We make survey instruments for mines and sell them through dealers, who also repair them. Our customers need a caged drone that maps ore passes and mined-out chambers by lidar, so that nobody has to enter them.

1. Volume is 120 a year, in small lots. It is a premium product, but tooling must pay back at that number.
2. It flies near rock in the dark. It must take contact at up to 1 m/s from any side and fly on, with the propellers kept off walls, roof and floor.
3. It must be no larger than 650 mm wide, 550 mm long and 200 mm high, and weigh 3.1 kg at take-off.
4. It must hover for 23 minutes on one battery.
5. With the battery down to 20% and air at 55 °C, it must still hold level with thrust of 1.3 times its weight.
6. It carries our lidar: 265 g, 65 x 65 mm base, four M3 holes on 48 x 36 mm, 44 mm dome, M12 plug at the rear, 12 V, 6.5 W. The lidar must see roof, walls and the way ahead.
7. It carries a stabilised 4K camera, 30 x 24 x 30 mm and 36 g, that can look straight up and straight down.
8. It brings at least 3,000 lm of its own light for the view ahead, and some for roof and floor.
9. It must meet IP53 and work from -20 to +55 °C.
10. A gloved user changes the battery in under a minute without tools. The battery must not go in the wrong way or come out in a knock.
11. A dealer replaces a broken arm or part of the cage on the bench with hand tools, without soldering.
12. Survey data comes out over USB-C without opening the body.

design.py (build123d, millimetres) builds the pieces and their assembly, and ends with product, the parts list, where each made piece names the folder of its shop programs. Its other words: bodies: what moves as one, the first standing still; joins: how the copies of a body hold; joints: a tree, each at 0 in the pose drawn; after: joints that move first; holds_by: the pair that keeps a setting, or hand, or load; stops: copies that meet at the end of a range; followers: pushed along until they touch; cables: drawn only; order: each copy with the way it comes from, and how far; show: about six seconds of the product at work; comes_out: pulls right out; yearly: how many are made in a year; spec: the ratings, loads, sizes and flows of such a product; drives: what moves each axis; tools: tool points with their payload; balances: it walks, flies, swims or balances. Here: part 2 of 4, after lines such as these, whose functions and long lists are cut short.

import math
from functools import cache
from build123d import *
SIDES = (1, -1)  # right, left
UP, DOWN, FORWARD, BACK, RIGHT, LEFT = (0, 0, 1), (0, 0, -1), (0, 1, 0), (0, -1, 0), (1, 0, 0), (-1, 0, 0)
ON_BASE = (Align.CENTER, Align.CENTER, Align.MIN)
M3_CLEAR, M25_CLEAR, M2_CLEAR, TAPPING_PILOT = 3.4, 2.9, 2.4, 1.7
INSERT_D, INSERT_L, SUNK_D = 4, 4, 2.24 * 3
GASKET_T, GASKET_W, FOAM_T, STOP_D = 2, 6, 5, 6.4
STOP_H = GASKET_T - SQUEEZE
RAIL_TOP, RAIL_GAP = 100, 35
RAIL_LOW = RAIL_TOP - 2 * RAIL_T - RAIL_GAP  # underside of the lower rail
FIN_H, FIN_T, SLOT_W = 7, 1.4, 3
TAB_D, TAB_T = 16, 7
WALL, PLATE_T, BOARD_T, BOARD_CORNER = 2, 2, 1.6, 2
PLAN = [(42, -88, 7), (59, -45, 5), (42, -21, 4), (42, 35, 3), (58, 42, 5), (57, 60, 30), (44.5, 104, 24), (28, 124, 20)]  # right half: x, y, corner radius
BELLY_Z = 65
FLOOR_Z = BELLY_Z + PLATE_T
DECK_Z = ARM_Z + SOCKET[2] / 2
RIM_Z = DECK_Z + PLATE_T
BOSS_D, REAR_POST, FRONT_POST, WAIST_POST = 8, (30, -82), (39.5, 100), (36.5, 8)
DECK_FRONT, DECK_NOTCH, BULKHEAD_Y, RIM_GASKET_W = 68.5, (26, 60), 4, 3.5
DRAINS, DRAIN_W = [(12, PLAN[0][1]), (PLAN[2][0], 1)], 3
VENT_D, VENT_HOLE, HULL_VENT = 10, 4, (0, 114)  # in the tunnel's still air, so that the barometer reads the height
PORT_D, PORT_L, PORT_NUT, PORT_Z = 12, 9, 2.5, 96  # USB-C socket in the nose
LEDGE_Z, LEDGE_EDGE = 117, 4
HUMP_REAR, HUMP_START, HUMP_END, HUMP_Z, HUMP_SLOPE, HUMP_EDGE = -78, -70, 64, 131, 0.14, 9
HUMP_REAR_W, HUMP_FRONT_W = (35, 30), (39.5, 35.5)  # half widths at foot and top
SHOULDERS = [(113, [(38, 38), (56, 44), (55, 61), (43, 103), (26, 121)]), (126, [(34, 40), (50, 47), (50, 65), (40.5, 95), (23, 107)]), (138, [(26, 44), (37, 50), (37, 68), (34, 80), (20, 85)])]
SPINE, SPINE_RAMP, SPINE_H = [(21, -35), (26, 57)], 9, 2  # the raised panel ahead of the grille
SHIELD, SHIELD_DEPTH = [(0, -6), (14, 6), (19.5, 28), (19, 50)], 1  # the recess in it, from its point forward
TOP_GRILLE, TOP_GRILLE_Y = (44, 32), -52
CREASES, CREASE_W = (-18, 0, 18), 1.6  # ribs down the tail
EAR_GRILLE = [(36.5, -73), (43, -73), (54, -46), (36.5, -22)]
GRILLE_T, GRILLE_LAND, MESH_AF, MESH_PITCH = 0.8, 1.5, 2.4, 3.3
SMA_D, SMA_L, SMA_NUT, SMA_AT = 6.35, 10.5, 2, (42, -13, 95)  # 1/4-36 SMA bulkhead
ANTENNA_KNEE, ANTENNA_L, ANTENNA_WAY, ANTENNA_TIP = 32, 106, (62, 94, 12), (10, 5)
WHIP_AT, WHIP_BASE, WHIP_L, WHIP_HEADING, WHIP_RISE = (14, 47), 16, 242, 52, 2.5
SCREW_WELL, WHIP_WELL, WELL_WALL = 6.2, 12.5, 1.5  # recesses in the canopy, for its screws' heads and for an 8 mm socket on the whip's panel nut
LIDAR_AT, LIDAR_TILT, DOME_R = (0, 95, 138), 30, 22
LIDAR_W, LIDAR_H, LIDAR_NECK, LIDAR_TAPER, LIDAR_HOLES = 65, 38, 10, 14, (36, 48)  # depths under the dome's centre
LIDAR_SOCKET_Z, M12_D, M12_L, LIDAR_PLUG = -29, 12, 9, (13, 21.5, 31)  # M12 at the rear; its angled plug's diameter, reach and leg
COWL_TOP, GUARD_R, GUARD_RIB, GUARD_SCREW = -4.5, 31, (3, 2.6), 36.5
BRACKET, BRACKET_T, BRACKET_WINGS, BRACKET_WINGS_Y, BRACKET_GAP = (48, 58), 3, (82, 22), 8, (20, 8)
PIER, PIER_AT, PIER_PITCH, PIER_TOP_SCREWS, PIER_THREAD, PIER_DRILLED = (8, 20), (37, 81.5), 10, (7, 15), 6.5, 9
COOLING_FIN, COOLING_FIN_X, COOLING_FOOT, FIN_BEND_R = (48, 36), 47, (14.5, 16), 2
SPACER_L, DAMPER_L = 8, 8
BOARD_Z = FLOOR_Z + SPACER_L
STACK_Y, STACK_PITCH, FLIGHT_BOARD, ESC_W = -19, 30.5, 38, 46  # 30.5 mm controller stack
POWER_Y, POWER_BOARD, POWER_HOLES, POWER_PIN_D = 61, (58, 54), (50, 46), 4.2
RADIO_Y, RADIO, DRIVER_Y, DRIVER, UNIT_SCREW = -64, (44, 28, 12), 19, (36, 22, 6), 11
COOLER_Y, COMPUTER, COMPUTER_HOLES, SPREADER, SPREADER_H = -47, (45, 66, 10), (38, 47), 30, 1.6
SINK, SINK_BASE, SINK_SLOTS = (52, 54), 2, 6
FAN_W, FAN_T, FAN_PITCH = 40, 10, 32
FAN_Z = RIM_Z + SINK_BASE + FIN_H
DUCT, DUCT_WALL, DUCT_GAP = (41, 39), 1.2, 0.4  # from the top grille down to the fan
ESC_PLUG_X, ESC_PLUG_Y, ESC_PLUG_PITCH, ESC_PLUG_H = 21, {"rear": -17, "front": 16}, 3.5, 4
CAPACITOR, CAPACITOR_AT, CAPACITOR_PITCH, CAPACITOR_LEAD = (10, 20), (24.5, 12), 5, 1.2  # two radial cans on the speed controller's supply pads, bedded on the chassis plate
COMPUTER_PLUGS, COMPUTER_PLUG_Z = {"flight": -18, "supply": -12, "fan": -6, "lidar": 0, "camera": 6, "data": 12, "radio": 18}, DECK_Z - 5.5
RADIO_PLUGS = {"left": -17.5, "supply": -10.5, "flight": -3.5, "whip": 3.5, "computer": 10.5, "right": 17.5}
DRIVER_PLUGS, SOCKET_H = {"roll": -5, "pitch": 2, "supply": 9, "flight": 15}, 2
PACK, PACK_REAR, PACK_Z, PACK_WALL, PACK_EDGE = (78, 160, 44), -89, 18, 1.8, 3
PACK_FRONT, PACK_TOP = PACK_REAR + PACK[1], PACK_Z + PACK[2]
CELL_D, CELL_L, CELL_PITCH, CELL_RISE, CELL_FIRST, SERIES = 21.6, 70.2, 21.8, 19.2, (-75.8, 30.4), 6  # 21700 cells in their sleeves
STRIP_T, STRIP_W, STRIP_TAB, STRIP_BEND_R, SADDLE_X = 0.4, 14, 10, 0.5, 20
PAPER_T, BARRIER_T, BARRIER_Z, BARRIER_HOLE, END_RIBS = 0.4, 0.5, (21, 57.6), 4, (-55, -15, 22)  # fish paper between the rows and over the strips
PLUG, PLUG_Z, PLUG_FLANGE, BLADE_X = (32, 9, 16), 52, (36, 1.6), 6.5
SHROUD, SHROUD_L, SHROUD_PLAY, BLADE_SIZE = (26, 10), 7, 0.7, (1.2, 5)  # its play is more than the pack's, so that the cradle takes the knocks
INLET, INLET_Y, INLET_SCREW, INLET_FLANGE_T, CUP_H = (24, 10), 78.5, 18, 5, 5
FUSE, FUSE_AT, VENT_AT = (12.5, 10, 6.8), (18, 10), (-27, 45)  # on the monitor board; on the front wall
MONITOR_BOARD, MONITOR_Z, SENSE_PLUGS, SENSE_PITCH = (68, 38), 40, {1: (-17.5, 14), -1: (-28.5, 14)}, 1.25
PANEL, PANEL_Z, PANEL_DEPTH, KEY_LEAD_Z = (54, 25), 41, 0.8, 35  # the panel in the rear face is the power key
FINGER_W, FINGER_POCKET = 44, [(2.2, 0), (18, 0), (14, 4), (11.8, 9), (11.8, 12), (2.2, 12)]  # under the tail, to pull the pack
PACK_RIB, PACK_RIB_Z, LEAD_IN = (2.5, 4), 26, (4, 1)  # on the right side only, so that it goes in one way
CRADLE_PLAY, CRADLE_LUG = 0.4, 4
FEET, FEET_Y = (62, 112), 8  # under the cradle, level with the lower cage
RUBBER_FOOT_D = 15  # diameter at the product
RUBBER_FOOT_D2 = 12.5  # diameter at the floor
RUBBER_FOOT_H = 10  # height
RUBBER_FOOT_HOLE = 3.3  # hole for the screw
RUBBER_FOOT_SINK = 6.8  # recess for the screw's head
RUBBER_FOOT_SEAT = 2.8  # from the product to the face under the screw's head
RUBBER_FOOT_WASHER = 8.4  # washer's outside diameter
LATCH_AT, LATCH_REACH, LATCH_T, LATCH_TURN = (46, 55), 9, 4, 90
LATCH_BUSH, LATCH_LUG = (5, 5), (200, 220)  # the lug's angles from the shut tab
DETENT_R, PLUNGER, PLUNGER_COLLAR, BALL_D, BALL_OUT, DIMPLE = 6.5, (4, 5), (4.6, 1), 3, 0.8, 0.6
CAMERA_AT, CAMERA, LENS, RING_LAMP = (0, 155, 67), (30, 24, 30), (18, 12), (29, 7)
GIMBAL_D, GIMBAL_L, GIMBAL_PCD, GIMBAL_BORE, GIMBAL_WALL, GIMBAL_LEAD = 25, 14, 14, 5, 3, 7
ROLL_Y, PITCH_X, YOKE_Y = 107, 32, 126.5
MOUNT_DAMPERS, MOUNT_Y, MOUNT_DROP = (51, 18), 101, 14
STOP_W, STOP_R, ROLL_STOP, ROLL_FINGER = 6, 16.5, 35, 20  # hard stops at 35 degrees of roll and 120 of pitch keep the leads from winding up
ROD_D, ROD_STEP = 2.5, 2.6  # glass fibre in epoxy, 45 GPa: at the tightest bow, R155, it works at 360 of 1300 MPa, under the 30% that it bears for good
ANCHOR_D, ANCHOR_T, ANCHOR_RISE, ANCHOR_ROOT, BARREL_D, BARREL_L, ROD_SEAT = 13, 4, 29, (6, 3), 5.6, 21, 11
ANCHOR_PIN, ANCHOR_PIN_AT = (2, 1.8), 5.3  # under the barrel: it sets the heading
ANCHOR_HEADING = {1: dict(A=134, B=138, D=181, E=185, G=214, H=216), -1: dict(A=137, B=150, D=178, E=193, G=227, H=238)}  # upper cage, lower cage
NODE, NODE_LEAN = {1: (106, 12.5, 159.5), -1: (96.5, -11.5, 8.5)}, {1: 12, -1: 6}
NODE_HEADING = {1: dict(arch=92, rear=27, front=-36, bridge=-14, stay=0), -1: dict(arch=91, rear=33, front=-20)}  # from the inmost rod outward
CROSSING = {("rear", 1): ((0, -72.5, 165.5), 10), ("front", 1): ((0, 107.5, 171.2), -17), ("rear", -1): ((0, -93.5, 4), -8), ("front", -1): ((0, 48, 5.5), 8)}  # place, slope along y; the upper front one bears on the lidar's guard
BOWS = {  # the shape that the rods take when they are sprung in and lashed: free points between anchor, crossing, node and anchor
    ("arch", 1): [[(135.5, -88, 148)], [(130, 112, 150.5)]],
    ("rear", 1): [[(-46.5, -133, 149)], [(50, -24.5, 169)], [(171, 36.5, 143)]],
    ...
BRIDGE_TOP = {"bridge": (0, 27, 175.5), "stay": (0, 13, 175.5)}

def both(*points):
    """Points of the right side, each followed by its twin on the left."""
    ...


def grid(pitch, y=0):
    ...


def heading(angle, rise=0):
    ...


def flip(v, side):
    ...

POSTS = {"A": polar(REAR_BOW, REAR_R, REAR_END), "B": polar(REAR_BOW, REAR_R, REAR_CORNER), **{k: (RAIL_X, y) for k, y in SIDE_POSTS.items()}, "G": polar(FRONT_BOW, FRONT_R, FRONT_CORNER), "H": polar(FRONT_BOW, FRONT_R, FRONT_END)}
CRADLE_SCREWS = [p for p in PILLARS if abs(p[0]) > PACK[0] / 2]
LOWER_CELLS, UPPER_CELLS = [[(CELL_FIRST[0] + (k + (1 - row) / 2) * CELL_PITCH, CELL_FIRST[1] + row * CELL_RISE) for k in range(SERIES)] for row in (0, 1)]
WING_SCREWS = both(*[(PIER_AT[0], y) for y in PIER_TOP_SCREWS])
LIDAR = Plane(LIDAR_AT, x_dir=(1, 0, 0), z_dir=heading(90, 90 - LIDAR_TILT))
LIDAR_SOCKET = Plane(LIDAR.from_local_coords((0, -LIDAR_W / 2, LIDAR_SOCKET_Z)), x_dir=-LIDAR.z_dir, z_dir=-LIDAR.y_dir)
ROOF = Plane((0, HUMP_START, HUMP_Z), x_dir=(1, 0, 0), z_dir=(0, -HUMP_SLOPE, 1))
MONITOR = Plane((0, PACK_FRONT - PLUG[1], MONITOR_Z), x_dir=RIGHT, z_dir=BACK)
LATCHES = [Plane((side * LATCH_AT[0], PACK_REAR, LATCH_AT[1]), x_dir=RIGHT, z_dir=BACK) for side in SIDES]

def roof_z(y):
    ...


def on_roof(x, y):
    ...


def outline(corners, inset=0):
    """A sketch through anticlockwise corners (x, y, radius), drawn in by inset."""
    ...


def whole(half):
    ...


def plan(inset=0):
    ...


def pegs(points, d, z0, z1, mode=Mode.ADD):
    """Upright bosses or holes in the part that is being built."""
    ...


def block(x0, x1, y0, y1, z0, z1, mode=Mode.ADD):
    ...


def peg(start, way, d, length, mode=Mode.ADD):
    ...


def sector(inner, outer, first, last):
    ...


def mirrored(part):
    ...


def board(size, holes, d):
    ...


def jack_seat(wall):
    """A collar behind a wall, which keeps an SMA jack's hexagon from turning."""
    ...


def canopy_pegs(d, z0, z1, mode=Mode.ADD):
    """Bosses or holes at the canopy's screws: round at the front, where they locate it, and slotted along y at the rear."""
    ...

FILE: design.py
def canopy_form(inset):
    """The canopy's outer body, or with inset the room in it: ledge, hump, shoulders and the lidar's cowl."""
    foot = RIM_Z - 6
    with BuildPart() as form:
        extrude(Plane.XY.offset(foot) * plan(inset), amount=LEDGE_Z - inset - foot)
        fillet(form.edges().group_by(Axis.Z)[-1], LEDGE_EDGE - inset)
        sections = []
        for y, (low, high), top in ((HUMP_REAR + inset, HUMP_REAR_W, LEDGE_Z - 2), (HUMP_START + inset / 2, HUMP_REAR_W, roof_z(HUMP_START + inset / 2)), (HUMP_END - inset, HUMP_FRONT_W, roof_z(HUMP_END - inset))):
            sections.append(Plane.XZ.offset(-y) * outline(whole([(low, foot - 10, 3), (high, top, HUMP_EDGE)]), inset))
        loft(sections, ruled=True)
        loft([Plane.XY.offset(z - inset) * outline(whole([(x, y, 7) for x, y in half]), inset) for z, half in SHOULDERS])
        (rear_w, rear), (front_w, front) = SPINE
        loft([on_roof(0, 0).offset(z - inset) * outline(whole([(rear_w - draw, rear + ramp, 5), (front_w - draw, front - draw, 5)]), inset) for z, draw, ramp in ((-1, 0, -1), (SPINE_H, 2, SPINE_RAMP))])
        shield = [(*SHIELD[0], 6), *whole([(x, y, 6) for x, y in SHIELD[1:]])]
        loft([on_roof(0, 0).offset(z) * outline(shield, draw - inset) for z, draw in ((-SHIELD_DEPTH - inset, 2), (SPINE_H + 1, -0.5))], mode=Mode.SUBTRACT)
        split(bisect_by=LIDAR.offset(COWL_TOP - inset), keep=Keep.BOTTOM)
        blister, elbow = LIDAR_PLUG[0] / 2 + 1 + WALL - inset, LIDAR_SOCKET.offset(LIDAR_PLUG[1])  # over the lidar's plug
        with BuildSketch(Plane(elbow.origin, x_dir=elbow.x_dir, z_dir=RIGHT)):
            SlotCenterPoint((0, 0), (0, 8), 2 * blister)
            split(bisect_by=Plane.YZ)
        revolve(axis=Axis(elbow.origin, elbow.z_dir))
        side = LIDAR_W + 1.4 + 2 * (WALL - inset)
        with BuildSketch(LIDAR.offset(-LIDAR_H)):
            RectangleRounded(side, side, 10.5 - inset)
        with BuildSketch(LIDAR.offset(1.5 - LIDAR_TAPER - inset / 2)):
            RectangleRounded(side, side, 10.5 - inset)
        with BuildSketch(LIDAR.offset(COWL_TOP - inset)):
            RectangleRounded(side - 4, side - 4, side / 2 - 6)
        loft(ruled=True)
    return form.part


WHIP = on_roof(*WHIP_AT).offset(-SHIELD_DEPTH)


def ear_grille(inset=0):
    return outline([(x, y, 2.5) for x, y in EAR_GRILLE], inset)


@cache
def make_canopy():
    outer, mid_wall = canopy_form(0), canopy_form(WALL / 2)
    with BuildPart() as bulkhead:  # parts the cooling air from the lidar's room
        block(-41, 41, BULKHEAD_Y, BULKHEAD_Y + WALL, RIM_Z - 1, 160)
        add(mid_wall, mode=Mode.INTERSECT)
    with BuildPart() as wells:  # they rise to the skin, and wall the recesses off from the dry room
        pegs(both(FRONT_POST), SCREW_WELL + 2 * WELL_WALL, RIM_Z - 1, LEDGE_Z + 20)
        peg(WHIP.offset(-WALL).origin, WHIP.z_dir, WHIP_WELL + 2 * WELL_WALL, WALL + SHIELD_DEPTH + SPINE_H)
        add(mid_wall, mode=Mode.INTERSECT)
    with BuildPart() as duct:  # the fan draws only through the top grille
        with BuildSketch(Plane.XY.offset(FAN_Z + FAN_T + DUCT_GAP)):
            with Locations((0, COOLER_Y)):
                RectangleRounded(DUCT[0] + 2 * DUCT_WALL, DUCT[1] + 2 * DUCT_WALL, 3 + DUCT_WALL)
                RectangleRounded(*DUCT, 3, mode=Mode.SUBTRACT)
        extrude(amount=20)
        split(bisect_by=ROOF.offset(-WALL / 2), keep=Keep.BOTTOM)
    with BuildPart() as canopy:
        add(outer)
        slope = Vector(0, HUMP_REAR - HUMP_START, LEDGE_Z - 2 - HUMP_Z)
        for x in CREASES:
            peg(Vector(x, HUMP_START + 0.2, HUMP_Z) + slope * 0.1, slope, CREASE_W, slope.length * 0.85)
            peg((x, PLAN[0][1] + LEDGE_EDGE, LEDGE_Z - 0.2), FORWARD, CREASE_W, HUMP_REAR - PLAN[0][1] - 2.5)
        add(canopy_form(WALL), mode=Mode.SUBTRACT)
        add(bulkhead.part)
        add(duct.part)
        add(wells.part)
        canopy_pegs(BOSS_D, RIM_Z - 1, LEDGE_Z - 1)
        with BuildSketch(LIDAR.offset(COWL_TOP)):
            with GridLocations(2 * GUARD_SCREW, 0, 2, 1):
                RectangleRounded(6.4, 8, 2.5)
        extrude(amount=-14)
        split(bisect_by=Plane.XY.offset(RIM_Z + STOP_H))
        canopy_pegs(STOP_D, RIM_Z, RIM_Z + STOP_H)
        for side in SIDES:  # drains of the fan's room
            for at, way in zip(DRAINS, ((0, 1, 0), (-side, 0, 0))):
                peg(flip((*at, RIM_Z + GASKET_T), side), way, DRAIN_W, WALL + 0.5, Mode.SUBTRACT)
        canopy_pegs(M3_CLEAR, RIM_Z, LEDGE_Z, Mode.SUBTRACT)
        canopy_pegs(SCREW_WELL, RIM_Z + 4, LEDGE_Z + 20, Mode.SUBTRACT)
        with BuildSketch(LIDAR.offset(COWL_TOP)):
            Circle(DOME_R + 1.5)
        extrude(amount=-WALL - 0.2, mode=Mode.SUBTRACT)
        with BuildSketch(LIDAR.offset(COWL_TOP)):
            with GridLocations(2 * GUARD_SCREW, 0, 2, 1):
                Circle(TAPPING_PILOT / 2)
        extrude(amount=-7, mode=Mode.SUBTRACT)
        seat = on_roof(0, TOP_GRILLE_Y)
        with BuildSketch(seat):
            RectangleRounded(TOP_GRILLE[0] + 0.4, TOP_GRILLE[1] + 0.4, 6.2)
        extrude(amount=GRILLE_T, both=True, mode=Mode.SUBTRACT)
        with BuildSketch(seat):
            RectangleRounded(TOP_GRILLE[0] - 2 * GRILLE_LAND, TOP_GRILLE[1] - 2 * GRILLE_LAND, 4.5)
        extrude(amount=-2 * WALL, mode=Mode.SUBTRACT)
        for inset, depth in ((-0.2, GRILLE_T), (GRILLE_LAND, WALL + 1)):
            ear = Plane.XY.offset(LEDGE_Z - depth) * ear_grille(inset)
            extrude([ear.face(), ear.face().mirror(Plane.YZ)], amount=depth + 1, dir=UP, mode=Mode.SUBTRACT)
        peg(WHIP.origin, WHIP.z_dir, WHIP_WELL, 2 * SPINE_H + 2, Mode.SUBTRACT)
        add(jack_seat(WHIP))
        peg(WHIP.origin, -WHIP.z_dir, SMA_D + 0.25, WALL, Mode.SUBTRACT)
    return canopy.part


def grille(shape, field):
    """A plate with every hexagon of the mesh that lies inside field."""
    rise = MESH_PITCH * math.sqrt(3) / 2
    middle, face = field.bounding_box().center(), field.face()
    spots = [(middle.X + (i + j % 2 / 2) * MESH_PITCH, middle.Y + j * rise) for i in range(-8, 9) for j in range(-8, 9)]
    with BuildPart() as plate:
        with BuildSketch():
            add(shape)
            with Locations(*[p for p in spots if face.is_inside(p)]):
                RegularPolygon(MESH_AF / 2, 6, major_radius=False, rotation=30, mode=Mode.SUBTRACT)
        extrude(amount=GRILLE_T)
    return plate.part


def make_top_grille():
    corners = whole([(TOP_GRILLE[0] / 2, -TOP_GRILLE[1] / 2, 6), (TOP_GRILLE[0] / 2, TOP_GRILLE[1] / 2, 6)])
    return grille(outline(corners), outline(corners, 2.6))


def make_ear_grille():
    return grille(ear_grille(), ear_grille(2.3))


def make_lidar_gasket():
    with BuildPart() as gasket:
        with BuildSketch():
            Circle(DOME_R + 6)
            Circle(DOME_R + 0.2, mode=Mode.SUBTRACT)
        extrude(amount=FOAM_T)
    return gasket.part


def make_lidar_guard():
    with BuildPart() as guard:
        with BuildSketch(Plane.XY.rotated((0, 12, 0))):
            with Locations((GUARD_R - GUARD_RIB[0] / 2, 0)):
                RectangleRounded(*GUARD_RIB, 0.8)
        rib = revolve(axis=Axis((0, 0, 0), (0, -1, 0)), revolution_arc=96, mode=Mode.PRIVATE)
        with PolarLocations(0, 6):
            add(rib)
        pegs([(0, 0)], 10, GUARD_R - GUARD_RIB[0] - 1, GUARD_R + 0.5)
        with BuildSketch(Plane.XY.offset(COWL_TOP)):
            Circle(GUARD_R + 0.5)
            SlotCenterToCenter(2 * GUARD_SCREW, 6.4)
            Circle(DOME_R + 0.7, mode=Mode.SUBTRACT)
            with GridLocations(2 * GUARD_SCREW, 0, 2, 1):
                Circle(M2_CLEAR / 2, mode=Mode.SUBTRACT)
        extrude(amount=WALL)
        split(bisect_by=Plane.XY.offset(COWL_TOP))
    return guard.part


def make_lidar():
    with BuildPart() as lidar:
        for z, side, radius in ((-LIDAR_H, LIDAR_W, 8), (-LIDAR_TAPER, LIDAR_W, 8), (-LIDAR_NECK, LIDAR_W - 7, 26)):
            with BuildSketch(Plane.XY.offset(z)):
                RectangleRounded(side, side, radius)
        loft(ruled=True)
        with Locations((0, 0, -LIDAR_H + 3)):  # cooling grooves
            with GridLocations(LIDAR_W, 5, 2, 9):
                Box(4, 2.5, 18, align=ON_BASE, mode=Mode.SUBTRACT)
        peg((0, -LIDAR_W / 2, LIDAR_SOCKET_Z), BACK, M12_D, M12_L)
        pegs(grid(LIDAR_HOLES), 3, -LIDAR_H, -LIDAR_H + 5, Mode.SUBTRACT)
    return lidar.part


def make_lidar_dome():
    with BuildPart() as dome:
        Sphere(DOME_R, arc_size1=0, align=ON_BASE)
        pegs([(0, 0)], 2 * DOME_R, -LIDAR_NECK, 0)
    return dome.part


def coupling_nut(d, thread, length, wall):
    """It turns on its plug's neck, so that the plug keeps its heading."""
    with BuildPart() as nut:
        pegs([(0, 0)], d, 0, length + wall)
        pegs([(0, 0)], thread, 0, length, Mode.SUBTRACT)
        pegs([(0, 0)], thread - 2, length, length + wall, Mode.SUBTRACT)
    return nut.part


def plug_neck(thread, length, wall):
    """In the part that is being built: the collar and the neck that a coupling nut holds."""
    pegs([(0, 0)], thread - 0.4, length - 0.5, length)
    pegs([(0, 0)], thread - 2.1, length, length + wall + 0.2)


M12_NUT, SMA_COUPLING = (M12_D, M12_L - 1.5, 3.5), (SMA_D, SMA_L - WALL - SMA_NUT + 0.5, 2)


def make_lidar_plug():
    d, reach, leg = LIDAR_PLUG
    with BuildPart() as plug:
        plug_neck(*M12_NUT)
        pegs([(0, 0)], d, M12_NUT[1] + M12_NUT[2] + 0.2, reach - 2 + d / 2)
        fillet(plug.edges().sort_by(Axis.Z)[-1], d / 2 - 1)
        add(Solid.make_cone(d / 2 - 0.5, d / 2 - 2.5, leg, Plane((0, 0, reach - 2), z_dir=RIGHT)))
    return plug.part


def make_lidar_bracket():
    with BuildPart() as bracket:
        with BuildSketch():
            RectangleRounded(*BRACKET, 3)
            with Locations((0, BRACKET_WINGS_Y)):
                RectangleRounded(*BRACKET_WINGS, 3)
            with Locations((0, BRACKET_GAP[1])):  # gap for the gimbal's leads
                RectangleRounded(BRACKET_GAP[0], BRACKET[1], 3, align=(Align.CENTER, Align.MIN), mode=Mode.SUBTRACT)
            with Locations(*grid(LIDAR_HOLES), *WING_SCREWS):
                Circle(M3_CLEAR / 2, mode=Mode.SUBTRACT)
        extrude(amount=BRACKET_T)
    return bracket.part


BRACKET_SEAT = LIDAR.offset(-LIDAR_H - BRACKET_T)
PIER_TOP = Plane(BRACKET_SEAT.origin - (0, PIER_AT[1], FLOOR_Z), x_dir=RIGHT, z_dir=LIDAR.z_dir)
PIER_HOLES = [(Vector(0, way * PIER_PITCH / 2, 0), Vector(UP)) for way in SIDES] + [(PIER_TOP.from_local_coords((0, y)), -PIER_TOP.z_dir) for y in PIER_TOP_SCREWS]


def make_lidar_post():
    with BuildPart() as pier:
        Box(*PIER, LIDAR_AT[2], align=ON_BASE)
        split(bisect_by=PIER_TOP, keep=Keep.BOTTOM)
        for at, way in PIER_HOLES:  # M3
            peg(at, way, 3, PIER_THREAD, Mode.SUBTRACT)
            peg(at, way, 2.5, PIER_DRILLED, Mode.SUBTRACT)
    return pier.part


def bent_foot(length, thickness, radius, rise, width):
    """A strip that lies on z = 0 from x = 0 and is bent up at its far end."""
    with BuildPart() as angle:
        with BuildSketch(Plane.XZ) as section:
            Polygon((0, 0), (length, 0), (length, rise), (length - thickness, rise), (length - thickness, thickness), (0, thickness), align=None)
            for corner, bend in (((length, 0), radius + thickness), ((length - thickness, thickness), radius)):
                fillet(section.vertices().sort_by_distance(corner)[0], bend)
        extrude(amount=width / 2, both=True)
    return angle.part


FIN_SCREWS, FIN_SHOULDER = [(PIER_AT[0] - COOLING_FIN_X + COOLING_FOOT[0], way * PIER_PITCH / 2) for way in SIDES], PLATE_T + FIN_BEND_R + 2


def make_lidar_fin():
    with BuildPart() as fin:
        add(bent_foot(COOLING_FOOT[0], PLATE_T, FIN_BEND_R, FIN_SHOULDER, COOLING_FOOT[1]))
        with BuildSketch(Plane.YZ.offset(COOLING_FOOT[0] - PLATE_T)):
            with Locations((0, FIN_SHOULDER)):
                RectangleRounded(*COOLING_FIN, 6, align=(Align.CENTER, Align.MIN))
        extrude(amount=PLATE_T)
        pegs(FIN_SCREWS, M3_CLEAR, 0, PLATE_T, Mode.SUBTRACT)
    return fin.part


FAN_SCREWS = [(FAN_PITCH / 2, FAN_PITCH / 2), (-FAN_PITCH / 2, -FAN_PITCH / 2)]


def make_heat_sink():
    with BuildPart() as sink:
        Box(*SINK, SINK_BASE, align=ON_BASE)
        Box(SINK[0], FAN_W, SINK_BASE + FIN_H, align=ON_BASE)
        with Locations((0, 0, SINK_BASE)):
            with GridLocations(0, SLOT_W + FIN_T, 1, SINK_SLOTS):
                Box(SINK[0], SLOT_W, FIN_H, align=ON_BASE, mode=Mode.SUBTRACT)
        pegs(grid(COMPUTER_HOLES), M25_CLEAR, 0, SINK_BASE, Mode.SUBTRACT)
        pegs(FAN_SCREWS, 3, 0, SINK_BASE + FIN_H, Mode.SUBTRACT)  # M3
    return sink.part


def make_fan_frame():
    with BuildPart() as frame:
        with BuildSketch():
            RectangleRounded(FAN_W, FAN_W, 3.4)
            Circle(18.7, mode=Mode.SUBTRACT)
            with GridLocations(FAN_PITCH, FAN_PITCH, 2, 2):
                Circle(1.75, mode=Mode.SUBTRACT)
        extrude(amount=FAN_T)
        Cylinder(10.5, 2, align=ON_BASE)
        with PolarLocations(14.5, 3, 90):
            Box(9.5, 3.8, 2, align=ON_BASE)
    return frame.part


def make_fan_rotor():
    with BuildPart() as rotor:
        pegs([(0, 0)], 21, 2.4, FAN_T - 0.5)
        with PolarLocations(13.5, 7):
            with Locations((0, 0, 6)):
                Box(8, 9, 0.8, rotation=(38, 0, 0))
    return rotor.part


def make_computer():
    with BuildPart() as computer:
        with BuildSketch():
            RectangleRounded(*COMPUTER[:2], 3)
        extrude(amount=-COMPUTER[2])
        with BuildSketch():
            RectangleRounded(SPREADER, SPREADER, 3)
        extrude(amount=SPREADER_H)
        with Locations(*[(x, COMPUTER[1] / 2, COMPUTER_PLUG_Z - DECK_Z) for x in COMPUTER_PLUGS.values()]):
            Box(5.4, 2 * SOCKET_H, 5.4)
        pegs(grid(COMPUTER_HOLES), 2.5, -6, 0, Mode.SUBTRACT)
    return computer.part


def module(size, sockets):
    """A cased unit on two M3, with a row of sockets on top."""
    with BuildPart() as unit:
        with BuildSketch():
            RectangleRounded(*size[:2], 2)
        extrude(amount=size[2])
        with Locations(*[(x, 0, size[2]) for x in sockets.values()]):
            Box(5, 4, SOCKET_H, align=ON_BASE)
        pegs(both((UNIT_SCREW, 0)), 3, 0, 5, Mode.SUBTRACT)
    return unit.part


def make_radio():
    return module(RADIO, RADIO_PLUGS)


def make_gimbal_driver():
    return module(DRIVER, DRIVER_PLUGS)


def make_speed_controller():
    with BuildPart() as controller:
        add(board((ESC_W, ESC_W), grid((STACK_PITCH, STACK_PITCH)), 3.2))
        with Locations((0, 0, BOARD_T), (0, 0, -1.2)):  # 24 transistors, half on each side
            with GridLocations(6, 7.5, 4, 3):
                Box(5, 6, 1.2, align=ON_BASE)
        with Locations(*both(*[(ESC_PLUG_X, y, BOARD_T) for y in ESC_PLUG_Y.values()])):  # a three-pole socket for each motor
            Box(3.6, 3 * ESC_PLUG_PITCH, ESC_PLUG_H, align=ON_BASE)
    return controller.part


def make_controller_capacitor():
    with BuildPart() as can:
        Cylinder(CAPACITOR[0] / 2, CAPACITOR[1], align=ON_BASE)
        fillet(can.edges().filter_by(GeomType.CIRCLE), 0.5)
    return can.part


def slab(size):
    with BuildPart() as body:
        Box(*size, align=ON_BASE)
    return body.part


def make_flight_board():
    return board((FLIGHT_BOARD, FLIGHT_BOARD), grid((STACK_PITCH, STACK_PITCH)), 3.2)


def make_power_board():
    with BuildPart() as card:
        add(board(POWER_BOARD, grid(POWER_HOLES), 3.2))
        pegs(both((BLADE_X, INLET_Y - POWER_Y)), POWER_PIN_D, 0, BOARD_T, Mode.SUBTRACT)
    return card.part


def make_antenna_jack():
    with BuildPart() as jack:
        Cylinder(SMA_D / 2, SMA_L, align=ON_BASE)
        with BuildSketch():
            RegularPolygon(4, 6, major_radius=False)
        extrude(amount=-2)
        peg((0, 0, -2), DOWN, 4, 3)
    return jack.part


def panel_nut(across, thread, height):
    with BuildPart() as nut:
        with BuildSketch():
            RegularPolygon(across / 2, 6, major_radius=False)
            Circle(thread / 2, mode=Mode.SUBTRACT)
        extrude(amount=height)
    return nut.part


def make_data_socket():
    with BuildPart() as socket:
        Cylinder(PORT_D / 2, PORT_L, align=ON_BASE)
        pegs([(0, 0)], PORT_D + 4, -2, 0)
        pegs([(0, 0)], PORT_D - 1, -7.5, -2)
        with BuildSketch(Plane.XY.offset(PORT_L)):  # USB Type-C
            SlotOverall(8.34, 2.56)
            Rectangle(6.69, 0.7, mode=Mode.SUBTRACT)
        extrude(amount=-6.2, mode=Mode.SUBTRACT)
    return socket.part


def make_data_cap():
    with BuildPart() as cap:
        pegs([(0, 0)], PORT_D + 3, WALL + PORT_NUT, PORT_L + 2.5)
        pegs([(0, 0)], PORT_D, 0, PORT_L + 1, Mode.SUBTRACT)
    return cap.part


ANTENNA_BEND = Vector(ANTENNA_WAY).get_angle(Vector(1, 0, 0))


def make_antenna():
    way = heading(0, 90 - ANTENNA_BEND)
    with BuildPart() as antenna:
        plug_neck(*SMA_COUPLING)
        pegs([(0, 0)], 10, SMA_COUPLING[1] + SMA_COUPLING[2] + 0.2, ANTENNA_KNEE - 3)
        pegs([(0, 0)], 11, 15, ANTENNA_KNEE - 6)
        peg((0, -4.5, ANTENNA_KNEE), (0, 1, 0), 11, 9)  # knuckle
        for distance, size in ((-5, (12.5, 7)), (ANTENNA_L, ANTENNA_TIP)):
            with BuildSketch(Plane(way * distance + (0, 0, ANTENNA_KNEE), x_dir=heading(0, -ANTENNA_BEND), z_dir=way)):
                RectangleRounded(*size, 2)
        loft()
    return antenna.part


def make_whip():
    with BuildPart() as whip:
        plug_neck(*SMA_COUPLING)
        pegs([(0, 0)], 5, SMA_COUPLING[1] + SMA_COUPLING[2] + 0.2, WHIP_BASE + 2)
        way = ROOF.to_local_coords(ROOF.origin + heading(WHIP_HEADING, WHIP_RISE))
        peg((0, 0, WHIP_BASE), way, 2.2, WHIP_L)
        peg(way * (WHIP_L - 6) + (0, 0, WHIP_BASE), way, 3.6, 6)  # soft cap
    return whip.part


# ---------------------------------------------------------------- battery


def pack_section(width, z0, z1, radius):
    return Plane.XZ * Pos(0, (z0 + z1) / 2) * Sketch([outline(whole([(width / 2, (z0 - z1) / 2, radius), (width / 2, (z1 - z0) / 2, radius)])).face()])


PACK_INNER, STRIP_FACE = PACK[0] / 2 - PACK_WALL, CELL_L / 2 + STRIP_T
FLANGE_Y = PACK_FRONT - PACK_WALL - 0.2  # front face of the plug's flange


def cell_seats(cells, z0, z1, rib_z0, rib_z1):
    """In the part that is being built: two saddles with a seat for each cell of a row, and ribs that hold the block endwise."""
    for side in SIDES:
        block(side * (SADDLE_X - 2), side * (SADDLE_X + 2), cells[0][0] - 7, cells[-1][0] + 7, z0, z1)
        for y in END_RIBS:
            block(side * (STRIP_FACE + BARRIER_T + 0.1), side * PACK_INNER, y - 3, y + 3, rib_z0, rib_z1)
    for y, z in cells:
        peg((-CELL_L / 2 - 0.2, y, z), RIGHT, CELL_D + 0.2, CELL_L + 0.4, Mode.SUBTRACT)


def taper_nose():
    for way, reach in ((RIGHT, PACK[0] / 2), (LEFT, PACK[0] / 2), (UP, PACK_TOP), (DOWN, -PACK_Z)):
        split(bisect_by=Plane(Vector(way) * reach + (0, PACK_FRONT - LEAD_IN[0], 0), z_dir=Vector(way) * LEAD_IN[0] + (0, LEAD_IN[1], 0)), keep=Keep.BOTTOM)


def make_battery_case():
    half, floor, rim, board_y = PACK[0] / 2, PACK_Z + PACK_WALL, PACK_TOP - PACK_WALL, MONITOR.origin.Y
    with BuildPart() as case:
        block(-half, half, PACK_REAR, PACK_FRONT, PACK_Z, rim)
        fillet(case.edges().filter_by(Axis.Y).group_by(Axis.Z)[0], PACK_EDGE)
        taper_nose()
        block(-PACK_INNER, PACK_INNER, PACK_REAR + PACK_WALL + 0.4, PACK_FRONT - PACK_WALL, floor, PACK_TOP, Mode.SUBTRACT)
        with BuildSketch(Plane.XZ.offset(-PACK_REAR)):  # panel in the rear face
            with Locations((0, PANEL_Z)):
                RectangleRounded(*PANEL, 3)
        extrude(amount=-PANEL_DEPTH, mode=Mode.SUBTRACT)
        peg((0, PACK_REAR, KEY_LEAD_Z), FORWARD, 2.5, 3, Mode.SUBTRACT)  # for the key's lead
        with BuildSketch(Plane.XZ.offset(-PACK_REAR)):  # grip
            with Locations((0, PACK_Z + 6)):
                RectangleRounded(60, 5, 2)
        extrude(amount=4)
        block(-FINGER_W / 2 - PACK_WALL, FINGER_W / 2 + PACK_WALL, PACK_REAR + 1, LOWER_CELLS[0][0], PACK_Z, PACK_Z + FINGER_POCKET[-1][1] + 1.5)
        with BuildSketch(Plane.YZ.shift_origin((0, PACK_REAR, PACK_Z))):
            Polygon(*FINGER_POCKET, align=None)
        extrude(amount=FINGER_W / 2, both=True, mode=Mode.SUBTRACT)
        with BuildSketch(Plane.YZ.offset(half)):  # the rib is blunt, so that it cannot wedge the cradle open
            Polygon(*[(y, PACK_RIB_Z + way * z) for way in SIDES for y, z in [(PACK_REAR + 6, PACK_RIB[1] / 2), (PACK_FRONT - 12, PACK_RIB[1] / 2), (PACK_FRONT - LEAD_IN[0], 0.5)][::-way]], align=None)
        extrude(amount=PACK_RIB[0], dir=RIGHT)
        peg((VENT_AT[0], PACK_FRONT, VENT_AT[1]), BACK, VENT_HOLE, PACK_WALL, Mode.SUBTRACT)  # lets gas out of the pack
        cell_seats(LOWER_CELLS, floor - 0.5, PACK_Z + 8, floor, LOWER_CELLS[0][1])
        block(-SADDLE_X, SADDLE_X, board_y - BOARD_T - 1.4, board_y + 1.4, floor, floor + 2.5)  # slot for the monitor board
        block(-SADDLE_X, SADDLE_X, board_y - BOARD_T - 0.15, board_y + 0.15, MONITOR_Z - MONITOR_BOARD[1] / 2 - 0.2, rim, Mode.SUBTRACT)
        low = PLUG_Z - PLUG[2] / 2 - 0.1
        block(-PLUG_FLANGE[0] / 2 - 2, PLUG_FLANGE[0] / 2 + 2, FLANGE_Y - PLUG_FLANGE[1] - 2, FLANGE_Y + 0.5, low - 2, rim)  # the plug's flange drops into a slot, which takes the push and the pull
        block(-PLUG[0] / 2 - 0.1, PLUG[0] / 2 + 0.1, board_y, PACK_FRONT, low, rim, Mode.SUBTRACT)
        block(-PLUG_FLANGE[0] / 2 - 0.1, PLUG_FLANGE[0] / 2 + 0.1, FLANGE_Y - PLUG_FLANGE[1] - 0.1, FLANGE_Y + 0.1, low, rim, Mode.SUBTRACT)
    return case.part


def make_battery_lid():
    rim = PACK_TOP - PACK_WALL
    with BuildPart() as lid:
        block(-PACK[0] / 2, PACK[0] / 2, PACK_REAR, PACK_FRONT - 0.6, rim, PACK_TOP)  # short of the nose, so that the case alone meets the stop
        chamfer(lid.edges().filter_by(Axis.Y).group_by(Axis.Z)[-1], 0.8)
        taper_nose()
        block(0.3 - PACK_INNER, PACK_INNER - 0.3, PACK_REAR + PACK_WALL + 0.7, PACK_REAR + PACK_WALL + 2.2, rim - 1.5, rim)  # lips that locate it
        for side in SIDES:
            block(side * (PLUG_FLANGE[0] / 2 + 2.3), side * (PACK_INNER - 0.3), PACK_FRONT - PACK_WALL - 1.8, PACK_FRONT - PACK_WALL - 0.3, rim - 1.5, rim)
        cell_seats(UPPER_CELLS, rim - 4, rim, UPPER_CELLS[0][1], rim)
    return lid.part


def make_power_key():
    with BuildPart() as key:
        with BuildSketch():
            RectangleRounded(PANEL[0] - 0.6, PANEL[1] - 0.6, 2.7)
        extrude(amount=PANEL_DEPTH - 0.2)
    return key.part


def make_cell():
    with BuildPart() as cell:
        Cylinder(CELL_D / 2, CELL_L)
        fillet(cell.edges().filter_by(GeomType.CIRCLE), 0.8)
    return cell.part


def make_cell_paper():
    """It weaves between the two rows and bonds them; their front ends differ by the pack's whole voltage."""
    centres = [Vector(cell) for pair in zip(UPPER_CELLS, LOWER_CELLS) for cell in pair]
    centres = [centres[1] - (CELL_PITCH, 0), *centres, centres[-2] + (CELL_PITCH, 0)]
    with BuildPart() as paper:
        with BuildSketch(Plane.YZ):
            with BuildLine():
                for k, (a, b, c) in enumerate(zip(centres, centres[1:], centres[2:])):
                    RadiusArc((a + b) / 2, (b + c) / 2, (b - a).length / 2 * (-1) ** (k + 1))
                offset(amount=PAPER_T / 2)
            make_face()
        extrude(amount=CELL_L / 2, both=True)
    return paper.part


def make_link_strip():
    with BuildPart() as strip:
        with BuildSketch():
            SlotCenterToCenter(3 * CELL_PITCH, STRIP_W)
        extrude(amount=STRIP_T)
    return strip.part


def make_turn_strip():
    with BuildPart() as strip:
        with BuildSketch():
            Polygon((0, 0), (CELL_PITCH, 0), (CELL_PITCH / 2, CELL_RISE), (-CELL_PITCH / 2, CELL_RISE), align=None)
            offset(amount=STRIP_W / 2)
        extrude(amount=STRIP_T)
    return strip.part


def pole_length(row):
    """From behind a row's last pair to the monitor board, on which the strip's tab is soldered."""
    return MONITOR.origin.Y - BOARD_T - row[-2][0] + STRIP_W / 2


def make_end_strip():
    return bent_foot(pole_length(LOWER_CELLS), STRIP_T, STRIP_BEND_R, STRIP_TAB, STRIP_W)


def make_plus_strip():
    return bent_foot(pole_length(UPPER_CELLS), STRIP_T, STRIP_BEND_R, STRIP_TAB, STRIP_W)


THERMISTOR_D = 2.5  # in the valley between the fourth and fifth cells of the upper row, from the rear
THERMISTOR_AT = (UPPER_CELLS[3][0] + CELL_PITCH / 2, UPPER_CELLS[3][1] + math.sqrt((CELL_D + THERMISTOR_D) ** 2 - CELL_PITCH ** 2) / 2 + 0.05)
TAP_AT = {"lower": (LOWER_CELLS[3][0], MONITOR_Z - 6), "upper": (UPPER_CELLS[3][0], MONITOR_Z + 6), "turn": (UPPER_CELLS[1][0], MONITOR_Z)}  # where the sense leads are soldered

def make_cell_barrier():
    rear, front = UPPER_CELLS[0][0] - STRIP_W / 2 - 0.7, MONITOR.origin.Y - BOARD_T - 1
    with BuildPart() as barrier:
        with BuildSketch():
            with Locations((rear, BARRIER_Z[0])):
                RectangleRounded(front - rear, BARRIER_Z[1] - BARRIER_Z[0], 2, align=(Align.MIN, Align.MIN))
            with Locations(*TAP_AT.values()):
                Circle(BARRIER_HOLE / 2, mode=Mode.SUBTRACT)
            with Locations(THERMISTOR_AT):
                Circle(THERMISTOR_D / 2, mode=Mode.SUBTRACT)
        extrude(amount=BARRIER_T)
    return barrier.part


def make_thermistor():
    with BuildPart() as bead:
        Cylinder(THERMISTOR_D / 2, 8)
    return bead.part


def make_monitor_board():
    return board(MONITOR_BOARD, both((BLADE_X, PLUG_Z - MONITOR_Z)), POWER_PIN_D)


BLADES = both((BLADE_X - 2, 0), (BLADE_X + 2, 0))  # two to a pole


def make_battery_plug():
    """Its sprung contacts float in their slots."""
    with BuildPart() as plug:
        block(-PLUG[0] / 2, PLUG[0] / 2, -PLUG[1], 0, -PLUG[2] / 2, PLUG[2] / 2)
        block(-PLUG_FLANGE[0] / 2, PLUG_FLANGE[0] / 2, FLANGE_Y - PACK_FRONT - PLUG_FLANGE[1], FLANGE_Y - PACK_FRONT, -PLUG[2] / 2, PLUG[2] / 2)
        with BuildSketch(Plane.XZ):
            RectangleRounded(SHROUD[0] + 2 * SHROUD_PLAY, SHROUD[1] + 2 * SHROUD_PLAY, 2 + SHROUD_PLAY)
            Rectangle(SHROUD[0] - 2 - 2 * SHROUD_PLAY, SHROUD[1] - 2 - 2 * SHROUD_PLAY, mode=Mode.SUBTRACT)
            with Locations(*BLADES):
                Rectangle(BLADE_SIZE[0] + 2 * SHROUD_PLAY, SHROUD[1])
        extrude(amount=SHROUD_L, mode=Mode.SUBTRACT)
        with BuildSketch(Plane.XZ):  # lead-in
            RectangleRounded(SHROUD[0] + 2 * SHROUD_PLAY + 2, SHROUD[1] + 2 * SHROUD_PLAY + 2, 3 + SHROUD_PLAY)
        extrude(amount=1, taper=45, mode=Mode.SUBTRACT)
        for side in SIDES:
            peg((side * BLADE_X, -PLUG[1], 0), BACK, POWER_PIN_D - 0.2, BOARD_T + 1)
    return plug.part


def make_battery_inlet():
    """Screwed to the chassis plate. Its shroud covers the blades and enters the plug; its pins end in cups for the speed controller's leads."""
    face, top = PACK_FRONT - INLET_Y, BELLY_Z - PLUG_Z
    with BuildPart() as inlet:
        block(-PLUG[0] / 2, PLUG[0] / 2, face + 0.2, INLET[1] / 2, -PLUG[2] / 2 + 1, top - INLET_FLANGE_T)
        with BuildSketch(Plane.XY.offset(top - INLET_FLANGE_T)):
            RectangleRounded(2 * INLET_SCREW + 7, INLET[1], 3)
        extrude(amount=INLET_FLANGE_T)
        with BuildSketch(Plane.XY.offset(top)):
            RectangleRounded(*INLET, 2)
        extrude(amount=BOARD_Z - BELLY_Z)
        with BuildSketch(Plane.XZ.offset(-face - 0.2)):
            RectangleRounded(*SHROUD, 2)
            RectangleRounded(SHROUD[0] - 2, SHROUD[1] - 2, 1, mode=Mode.SUBTRACT)
            with Locations(*BLADES):
                Rectangle(*BLADE_SIZE)
        extrude(amount=SHROUD_L + 0.2)
        pegs(both((BLADE_X, 0)), POWER_PIN_D - 0.2, BOARD_Z - PLUG_Z, BOARD_Z - PLUG_Z + BOARD_T + CUP_H)
        pegs(both((INLET_SCREW, 0)), 3, top - INLET_FLANGE_T, top, Mode.SUBTRACT)
    return inlet.part


def make_cradle():
    inner, front = PACK[0] / 2 + CRADLE_PLAY, PACK_FRONT + WALL
    outer, floor, roof, channel = inner + WALL, PACK_Z - 0.2, PACK_TOP + CRADLE_PLAY, PACK_RIB[1] / 2 + CRADLE_PLAY
    with BuildPart() as cradle:
        block(-outer, outer, PACK_REAR, front, floor - WALL, BELLY_Z)
        fillet(cradle.edges().filter_by(Axis.Y).group_by(Axis.Z)[0], PACK_EDGE + WALL - 1)
        block(inner, outer + PACK_RIB[0], PACK_REAR, front, PACK_RIB_Z - channel - WALL, PACK_RIB_Z + channel + WALL)
        for x, y in CRADLE_SCREWS:
            block(math.copysign(inner, x), x + math.copysign(4.5, x), y - 5, y + 5, BELLY_Z - CRADLE_LUG, BELLY_Z)
        with BuildSketch(Plane.XZ.offset(-PACK_REAR)):  # ears for the latches
            for side in SIDES:
                with Locations((side * (LATCH_AT[0] + 0.5), BELLY_Z - 14)):
                    RectangleRounded(12, 28, 3)
        extrude(amount=-9)
        lug = LATCHES[1].offset(-9) * sector(5.9, 9.5, *LATCH_LUG)
        extrude([lug.face(), lug.face().mirror(Plane.YZ)], amount=9 + LATCH_T, dir=BACK)
        extrude(Pos(0, PACK_REAR, 0) * pack_section(2 * inner, floor, BELLY_Z + 5, 2), amount=PACK[1], dir=FORWARD, mode=Mode.SUBTRACT)
        loft([Pos(0, PACK_REAR + y, 0) * pack_section(2 * (inner + out), floor - out, BELLY_Z + 5, 2 + out) for y, out in ((0, LEAD_IN[1]), (LEAD_IN[0], 0))], mode=Mode.SUBTRACT)
        block(inner - 1, inner + PACK_RIB[0], PACK_REAR, PACK_FRONT, PACK_RIB_Z - channel, PACK_RIB_Z + channel, Mode.SUBTRACT)
        for side, latch in zip(SIDES, LATCHES):
            with BuildSketch(Plane.YZ.offset(side * inner)):  # lips over the pack, each with a ramp
                for y0, y1 in ((PACK_REAR + LEAD_IN[0], -20), (15, 65)):
                    Polygon((y0, BELLY_Z - 0.8), (y0 + 5, roof), (y1, roof), (y1, BELLY_Z), (y0, BELLY_Z), align=None)
            extrude(amount=3.5, dir=(-side, 0, 0))
            peg(latch.origin, FORWARD, INSERT_D, INSERT_L + 3, Mode.SUBTRACT)
            peg(latch.origin - (0, 0, 11), FORWARD, 4, 9, Mode.SUBTRACT)
            for d, depth in ((PLUNGER[0] + 0.15, PLUNGER[1] + 0.3), (PLUNGER_COLLAR[0] + 0.2, PLUNGER_COLLAR[1])):
                peg(latch.origin + (0, 0, DETENT_R), FORWARD, d, depth, Mode.SUBTRACT)
        pegs(CRADLE_SCREWS, M3_CLEAR, BELLY_Z - CRADLE_LUG, BELLY_Z, Mode.SUBTRACT)
        for _, y in CRADLE_SCREWS[::2]:  # ways for the screws, past the rib's channel
            block(inner + PACK_RIB[0] - 0.1, outer + PACK_RIB[0], y - 3.5, y + 3.5, floor, BELLY_Z - 2 * CRADLE_LUG, Mode.SUBTRACT)
        with BuildSketch(Plane.YZ):  # windows
            with Locations((-2, PACK_Z + 26)):
                with GridLocations(46, 0, 3, 1):
                    RectangleRounded(36, 22, 6)
        extrude(amount=outer, both=True, mode=Mode.SUBTRACT)
        with BuildSketch(Plane.XY.offset(floor)):
            with GridLocations(0, 44, 1, 3):
                RectangleRounded(FINGER_W, 34, 8)
            with Locations((0, PACK_REAR)):  # under the pack's finger pocket
                RectangleRounded(FINGER_W + 2, 2 * FINGER_POCKET[1][0], 4)
        extrude(amount=-WALL, mode=Mode.SUBTRACT)
        pegs(grid(FEET, FEET_Y), RUBBER_FOOT_D - 2, RUBBER_FOOT_H, floor - 0.5)
        pegs(grid(FEET, FEET_Y), INSERT_D, RUBBER_FOOT_H, floor - 1.2, Mode.SUBTRACT)
        block(-PLUG[0] / 2 - 1, PLUG[0] / 2 + 1, PACK_FRONT, front, PLUG_Z - PLUG[2] / 2, BELLY_Z, Mode.SUBTRACT)
    return cradle.part


@cache
def make_latch_left():
    """It opens upward, between two stops on the cradle's lug, and a sprung ball holds it at either."""
    with BuildPart() as latch:
        with BuildSketch():
            Circle(5.5)
            SlotCenterPoint((LATCH_REACH / 2, 0), (0, 0), 7)
            add(sector(4, DETENT_R + 2.5, 0, LATCH_LUG[0] - LATCH_TURN))
            add(sector(4, 7.4, LATCH_LUG[1], LATCH_LUG[1] + 22))
        extrude(amount=LATCH_T)
        with BuildSketch(Plane.YZ):  # a ramp under the leading edge draws the pack home
            Polygon((-3.5, 0), (-2, 0), (-3.5, 0.8), align=None)
        extrude(amount=2 * LATCH_REACH, dir=RIGHT, mode=Mode.SUBTRACT)
        pegs([(0, 0)], LATCH_BUSH[0] + 0.4, 0, LATCH_T, Mode.SUBTRACT)
        with Locations((0, 0, DIMPLE - BALL_D / 2)):
            with PolarLocations(DETENT_R, 2, 0, 2 * LATCH_TURN):
                Sphere(BALL_D / 2, rotation=(90, 90, 0), mode=Mode.SUBTRACT)
        block(5.5, LATCH_REACH + 2, -1, 1, LATCH_T, LATCH_T + 3)  # finger rib
    return latch.part


def make_latch_right():
    return mirrored(make_latch_left())


def make_plunger():
    with BuildPart() as body:
        pegs([(0, 0)], PLUNGER[0], -PLUNGER[1], 0)
        pegs([(0, 0)], PLUNGER_COLLAR[0], -PLUNGER_COLLAR[1], 0)
        pegs([(0, 0)], BALL_D + 0.06, -BALL_D, 0, Mode.SUBTRACT)
    return body.part


def make_plunger_ball():
    with BuildPart() as ball:
        Sphere(BALL_D / 2)
    return ball.part


def make_rubber_foot_foot():
    with BuildPart() as foot:
        with Locations((0, 0, -RUBBER_FOOT_H / 2)):
            Cone(RUBBER_FOOT_D2 / 2, RUBBER_FOOT_D / 2, RUBBER_FOOT_H)
        fillet(foot.edges().group_by(Axis.Z)[0], 0.08 * RUBBER_FOOT_H + 0.3)
        with Locations((0, 0, -RUBBER_FOOT_H / 2)):
            Cylinder(RUBBER_FOOT_HOLE / 2, RUBBER_FOOT_H, mode=Mode.SUBTRACT)
        with Locations((0, 0, -(RUBBER_FOOT_H + RUBBER_FOOT_SEAT) / 2)):
            Cylinder(RUBBER_FOOT_SINK / 2, RUBBER_FOOT_H - RUBBER_FOOT_SEAT, mode=Mode.SUBTRACT)
        with Locations((0, 0, 0.5 - RUBBER_FOOT_SEAT)):
            Cylinder(RUBBER_FOOT_WASHER / 2, 1, mode=Mode.SUBTRACT)  # the washer, moulded in
    return foot.part


def make_rubber_foot_washer():
    with BuildPart() as washer:
        with Locations((0, 0, 0.5 - RUBBER_FOOT_SEAT)):
            Cylinder(RUBBER_FOOT_WASHER / 2, 1)
            Cylinder(RUBBER_FOOT_HOLE / 2, 1, mode=Mode.SUBTRACT)
    return washer.part


# ---------------------------------------------------------------- gimbal

GIMBAL_SCREWS = [(0, GIMBAL_PCD / 2), (0, -GIMBAL_PCD / 2)]
MOUNT_TOP, MOUNT_FLOOR = BELLY_Z - DAMPER_L, CAMERA_AT[2] - MOUNT_DROP - WALL


def make_gimbal_stator():
    with BuildPart() as stator:
        Cylinder(GIMBAL_D / 2, 4, align=ON_BASE)  # base, with the angle sensor
        pegs([(0, 0)], 10, 4, GIMBAL_L - 4.3)  # bearing tube
        pegs([(0, 0)], GIMBAL_D - 5, 5, GIMBAL_L - 4.6)
        with Locations((0, 0, 4.5)):
            with PolarLocations(9, 12):
                Box(6, 0.8, 6, align=ON_BASE, mode=Mode.SUBTRACT)
        Cylinder(GIMBAL_BORE / 2 + 1.03, GIMBAL_L, align=ON_BASE, mode=Mode.SUBTRACT)
        pegs(GIMBAL_SCREWS, 2, 0, 3.8, Mode.SUBTRACT)
    return stator.part


def make_gimbal_rotor():
    with BuildPart() as rotor:
        pegs([(0, 0)], GIMBAL_D, 4.3, GIMBAL_L)
        pegs([(0, 0)], GIMBAL_D - 4.4, 4.3, GIMBAL_L - 4.2, Mode.SUBTRACT)
        pegs([(0, 0)], GIMBAL_BORE + 2, 0.5, GIMBAL_L)  # hollow shaft
        Cylinder(GIMBAL_BORE / 2, GIMBAL_L, align=ON_BASE, mode=Mode.SUBTRACT)
        pegs(GIMBAL_SCREWS, 2, GIMBAL_L - 3.8, GIMBAL_L, Mode.SUBTRACT)
    return rotor.part


def motor_face(plane, depth, stator=False):
    """Two M2 holes and the cable way for a gimbal motor; behind a stator, a hole for its own lead."""
    for (x, y), d in [((0, 0), GIMBAL_BORE + 1), *[(p, M2_CLEAR) for p in GIMBAL_SCREWS], *[((GIMBAL_LEAD, 0), 3.5)] * stator]:
        peg(plane.from_local_coords((x, y)), plane.z_dir, d, depth, Mode.SUBTRACT)


def roll_plane(y):
    return Plane((0, y, CAMERA_AT[2]), x_dir=(-1, 0, 0), z_dir=(0, 1, 0))


def pitch_plane(x):
    return Plane((x, *CAMERA_AT[1:]), x_dir=(0, -1, 0), z_dir=(-1, 0, 0))


def make_gimbal_mount():
    wall_y, half, top = ROLL_Y - GIMBAL_WALL, GIMBAL_D / 2 + 0.5, MOUNT_FLOOR + WALL
    gap = MOUNT_DROP * math.tan(math.radians(ROLL_STOP)) + GIMBAL_WALL / 2 / math.cos(math.radians(ROLL_STOP))
    with BuildPart() as mount:
        with BuildSketch(Plane.XY.offset(MOUNT_FLOOR)):
            with Locations((0, MOUNT_Y)):
                RectangleRounded(MOUNT_DAMPERS[0] + BOSS_D + 2, MOUNT_DAMPERS[1] + BOSS_D + 2, 5)
        extrude(amount=WALL)
        pegs(grid(MOUNT_DAMPERS, MOUNT_Y), BOSS_D, top, MOUNT_TOP)
        with BuildSketch(roll_plane(wall_y)):
            Circle(half)
            Rectangle(2 * half, MOUNT_DROP, align=(Align.CENTER, Align.MAX))
        extrude(amount=GIMBAL_WALL)
        for side in SIDES:
            with BuildSketch(Plane.YZ.offset(side * half)):  # gussets
                Polygon((wall_y - 13, top), (wall_y, top), (wall_y, CAMERA_AT[2]), align=None)
            extrude(amount=WALL, dir=(-side, 0, 0))
            block(side * gap, side * (gap + STOP_W), MOUNT_Y, ROLL_Y + GIMBAL_L + GIMBAL_WALL, MOUNT_FLOOR, top)  # roll stops
        pegs(grid(MOUNT_DAMPERS, MOUNT_Y), M3_CLEAR, MOUNT_FLOOR, MOUNT_TOP, Mode.SUBTRACT)
        motor_face(roll_plane(wall_y), GIMBAL_WALL, True)
    return mount.part


def make_gimbal_yoke():
    face = ROLL_Y + GIMBAL_L
    with BuildPart() as yoke:
        with BuildSketch(Plane.XY.offset(CAMERA_AT[2] - 7)):
            with BuildLine():
                FilletPolyline((0, YOKE_Y + GIMBAL_WALL / 2), (PITCH_X + GIMBAL_WALL / 2, YOKE_Y + GIMBAL_WALL / 2), (PITCH_X + GIMBAL_WALL / 2, CAMERA_AT[1]), radius=10)
                offset(amount=GIMBAL_WALL / 2)
            make_face()
        extrude(amount=14)
        peg((0, face, CAMERA_AT[2]), (0, 1, 0), GIMBAL_D - 3, YOKE_Y + GIMBAL_WALL - face)
        peg((PITCH_X, *CAMERA_AT[1:]), (1, 0, 0), GIMBAL_D, GIMBAL_WALL)
        block(-GIMBAL_WALL / 2, GIMBAL_WALL / 2, face, face + GIMBAL_WALL, CAMERA_AT[2] - ROLL_FINGER, CAMERA_AT[2])  # finger for the roll stops
        for x, y in ((PITCH_X, 0), (PITCH_X - GIMBAL_L - GIMBAL_WALL, STOP_R - GIMBAL_WALL)):  # pitch stop, over the motor to the holder
            block(x, PITCH_X + GIMBAL_WALL, CAMERA_AT[1] + y, CAMERA_AT[1] + STOP_R, CAMERA_AT[2] - STOP_W / 2, CAMERA_AT[2] + STOP_W / 2)
        motor_face(roll_plane(face), 10)
        motor_face(pitch_plane(PITCH_X + GIMBAL_WALL), GIMBAL_WALL, True)
        for x, z in GIMBAL_SCREWS:
            peg((x, face + GIMBAL_WALL, CAMERA_AT[2] + z), (0, 1, 0), 4.4, 6, Mode.SUBTRACT)
    return yoke.part


CAMERA_SCREWS, CAMERA_X = [(9, 0), (-9, 0)], -3  # the camera sits off centre to balance the pitch motor


def make_camera_holder():
    side, back = PITCH_X - GIMBAL_L, CAMERA_AT[1] - CAMERA[1] / 2
    with BuildPart() as holder:
        with BuildSketch(pitch_plane(side)):
            Circle(GIMBAL_D / 2 - 0.5)
            Rectangle(CAMERA[1] / 2 + GIMBAL_WALL, 20, align=(Align.MIN, Align.CENTER))
        extrude(amount=GIMBAL_WALL)
        block(CAMERA_X - CAMERA[0] / 2, side, back - GIMBAL_WALL, back, CAMERA_AT[2] - 10, CAMERA_AT[2] + 10)
        motor_face(pitch_plane(side), GIMBAL_WALL)
        for x, z in CAMERA_SCREWS:
            peg((CAMERA_X + x, back, CAMERA_AT[2] + z), (0, -1, 0), M2_CLEAR, GIMBAL_WALL, Mode.SUBTRACT)
    return holder.part


def make_camera():
    with BuildPart() as camera:
        with BuildSketch():
            RectangleRounded(CAMERA[0], CAMERA[2], 5)
        extrude(amount=CAMERA[1])
        pegs([(0, 0)], LENS[0], CAMERA[1], CAMERA[1] + LENS[1])
        pegs([(0, 0)], LENS[0] - 4, CAMERA[1] + LENS[1] - 1.5, CAMERA[1] + LENS[1], Mode.SUBTRACT)
        pegs(CAMERA_SCREWS, 2, 0, 4, Mode.SUBTRACT)
    return camera.part


def make_ring_lamp():
    """It turns with the camera, and lights the roof and the floor, which the floodlights do not reach."""
    with BuildPart() as lamp:
        add(sleeve(RING_LAMP[0], LENS[0] + 0.2, 0, RING_LAMP[1] - 1))
        with Locations((0, 0, RING_LAMP[1] - 1)):
            with PolarLocations((RING_LAMP[0] + LENS[0]) / 4, 8):
                Cylinder(1.8, 1, align=ON_BASE)
    return lamp.part


# ---------------------------------------------------------------- cage

BARREL = Plane((ANCHOR_ROOT[0], 0, ANCHOR_ROOT[1]), x_dir=(0, 1, 0), z_dir=heading(0, ANCHOR_RISE))


def make_rod_anchor():
    with BuildPart() as anchor:
        Cylinder(ANCHOR_D / 2, ANCHOR_T, align=ON_BASE)
        fillet(anchor.edges().group_by(Axis.Z)[-1], 1.2)
        with BuildSketch(BARREL.offset(-1.5)):
            Ellipse(4.2, 1.9)
        with BuildSketch(BARREL.offset(7)):
            Circle(BARREL_D / 2 + 0.2)
        with BuildSketch(BARREL.offset(BARREL_L)):
            Circle(BARREL_D / 2 - 0.3)
        loft()
        peg(BARREL.offset(BARREL_L - ROD_SEAT).origin, BARREL.z_dir, ROD_D + 0.2, ROD_SEAT, Mode.SUBTRACT)
        Cylinder(M3_CLEAR / 2, 3 * ANCHOR_T, mode=Mode.SUBTRACT)
        pegs([(ANCHOR_PIN_AT, 0)], ANCHOR_PIN[0], -ANCHOR_PIN[1], 0)
    return anchor.part


def anchor_plane(post, side, cage):
    """Where an anchor lies on the upper (1) or lower (-1) cage."""
    z = RAIL_TOP + TAB_T * (post in "AH") if cage > 0 else RAIL_LOW
    return Plane(flip((*POSTS[post], z), side), x_dir=flip(heading(ANCHOR_HEADING[cage][post]), side), z_dir=(0, 0, cage))


def barrel_point(post, side, cage, along):
    return anchor_plane(post, side, cage).from_local_coords(BARREL.offset(along).origin)


def node_plane(cage):
    """The right node; its normal points out of the cage."""
    return Plane(NODE[cage], x_dir=heading(0, -cage * NODE_LEAN[cage]), z_dir=heading(0, cage * (90 - NODE_LEAN[cage])))


def at_node(rod, cage):
    plane, angle = node_plane(cage), math.radians(NODE_HEADING[cage][rod])
    return plane.offset(ROD_STEP * list(NODE_HEADING[cage]).index(rod)).origin, plane.x_dir * math.cos(angle) + Vector(0, math.sin(angle), 0)


def crossing_plane(rod, cage):
    at, slope = CROSSING[rod, cage]
    return Plane(at, x_dir=(1, 0, 0), z_dir=heading(90, 90 + slope))


def at_crossing(rod, cage, side):
    """The rod that runs to the right node lies inmost."""
    plane = crossing_plane(rod, cage)
    return plane.offset(-cage * side * ROD_STEP / 2).origin, (plane.x_dir + plane.y_dir * (1 if rod == "rear" else -1)).normalized()


ROD_ENDS = {"arch": (("B", 1), ("G", 1)), "rear": (("A", -1), ("E", 1)), "front": (("H", -1), ("D", 1))}


@cache
def rod_path(rod, cage, side):
    """The line of a rod, as it is sprung in, through the node on that side."""
    if rod in BRIDGE_TOP:
        at, way = at_node(rod, cage)
        stations, bows = [(flip(at, -1), -flip(way, -1)), (at, way)], [[BRIDGE_TOP[rod]]]
        first, last = flip(at + way * 7, -1), at + way * 7
    else:
        seat, mouth = BARREL_L - ROD_SEAT + 0.2, BARREL_L + 1
        first, start, last, finish = [barrel_point(post, s, cage, along) for post, s in ROD_ENDS[rod] for along in (seat, mouth)]
        middle = [at_node(rod, cage)] if rod == "arch" else [at_crossing(rod, cage, side), at_node(rod, cage)]
        stations, bows = [(start, start - first), *middle, (finish, last - finish)], BOWS[rod, cage]
    edges = [Edge.make_line(flip(first, side), flip(stations[0][0], side))]
    for (a, way_a), (b, way_b), free in zip(stations, stations[1:], bows):
        edges.append(Edge.make_spline([flip(p, side) for p in (a, *free, b)], [flip(way_a, side), flip(way_b, side)]))
    return Wire([*edges, Edge.make_line(flip(stations[-1][0], side), flip(last, side))])


def make_rod(rod, cage, side=1):
    path = rod_path(rod, cage, side)
    with BuildPart() as bow:
        with BuildSketch(Plane(path @ 0, z_dir=path % 0)):
            Circle(ROD_D / 2)
        sweep(path=path)
    return bow.part
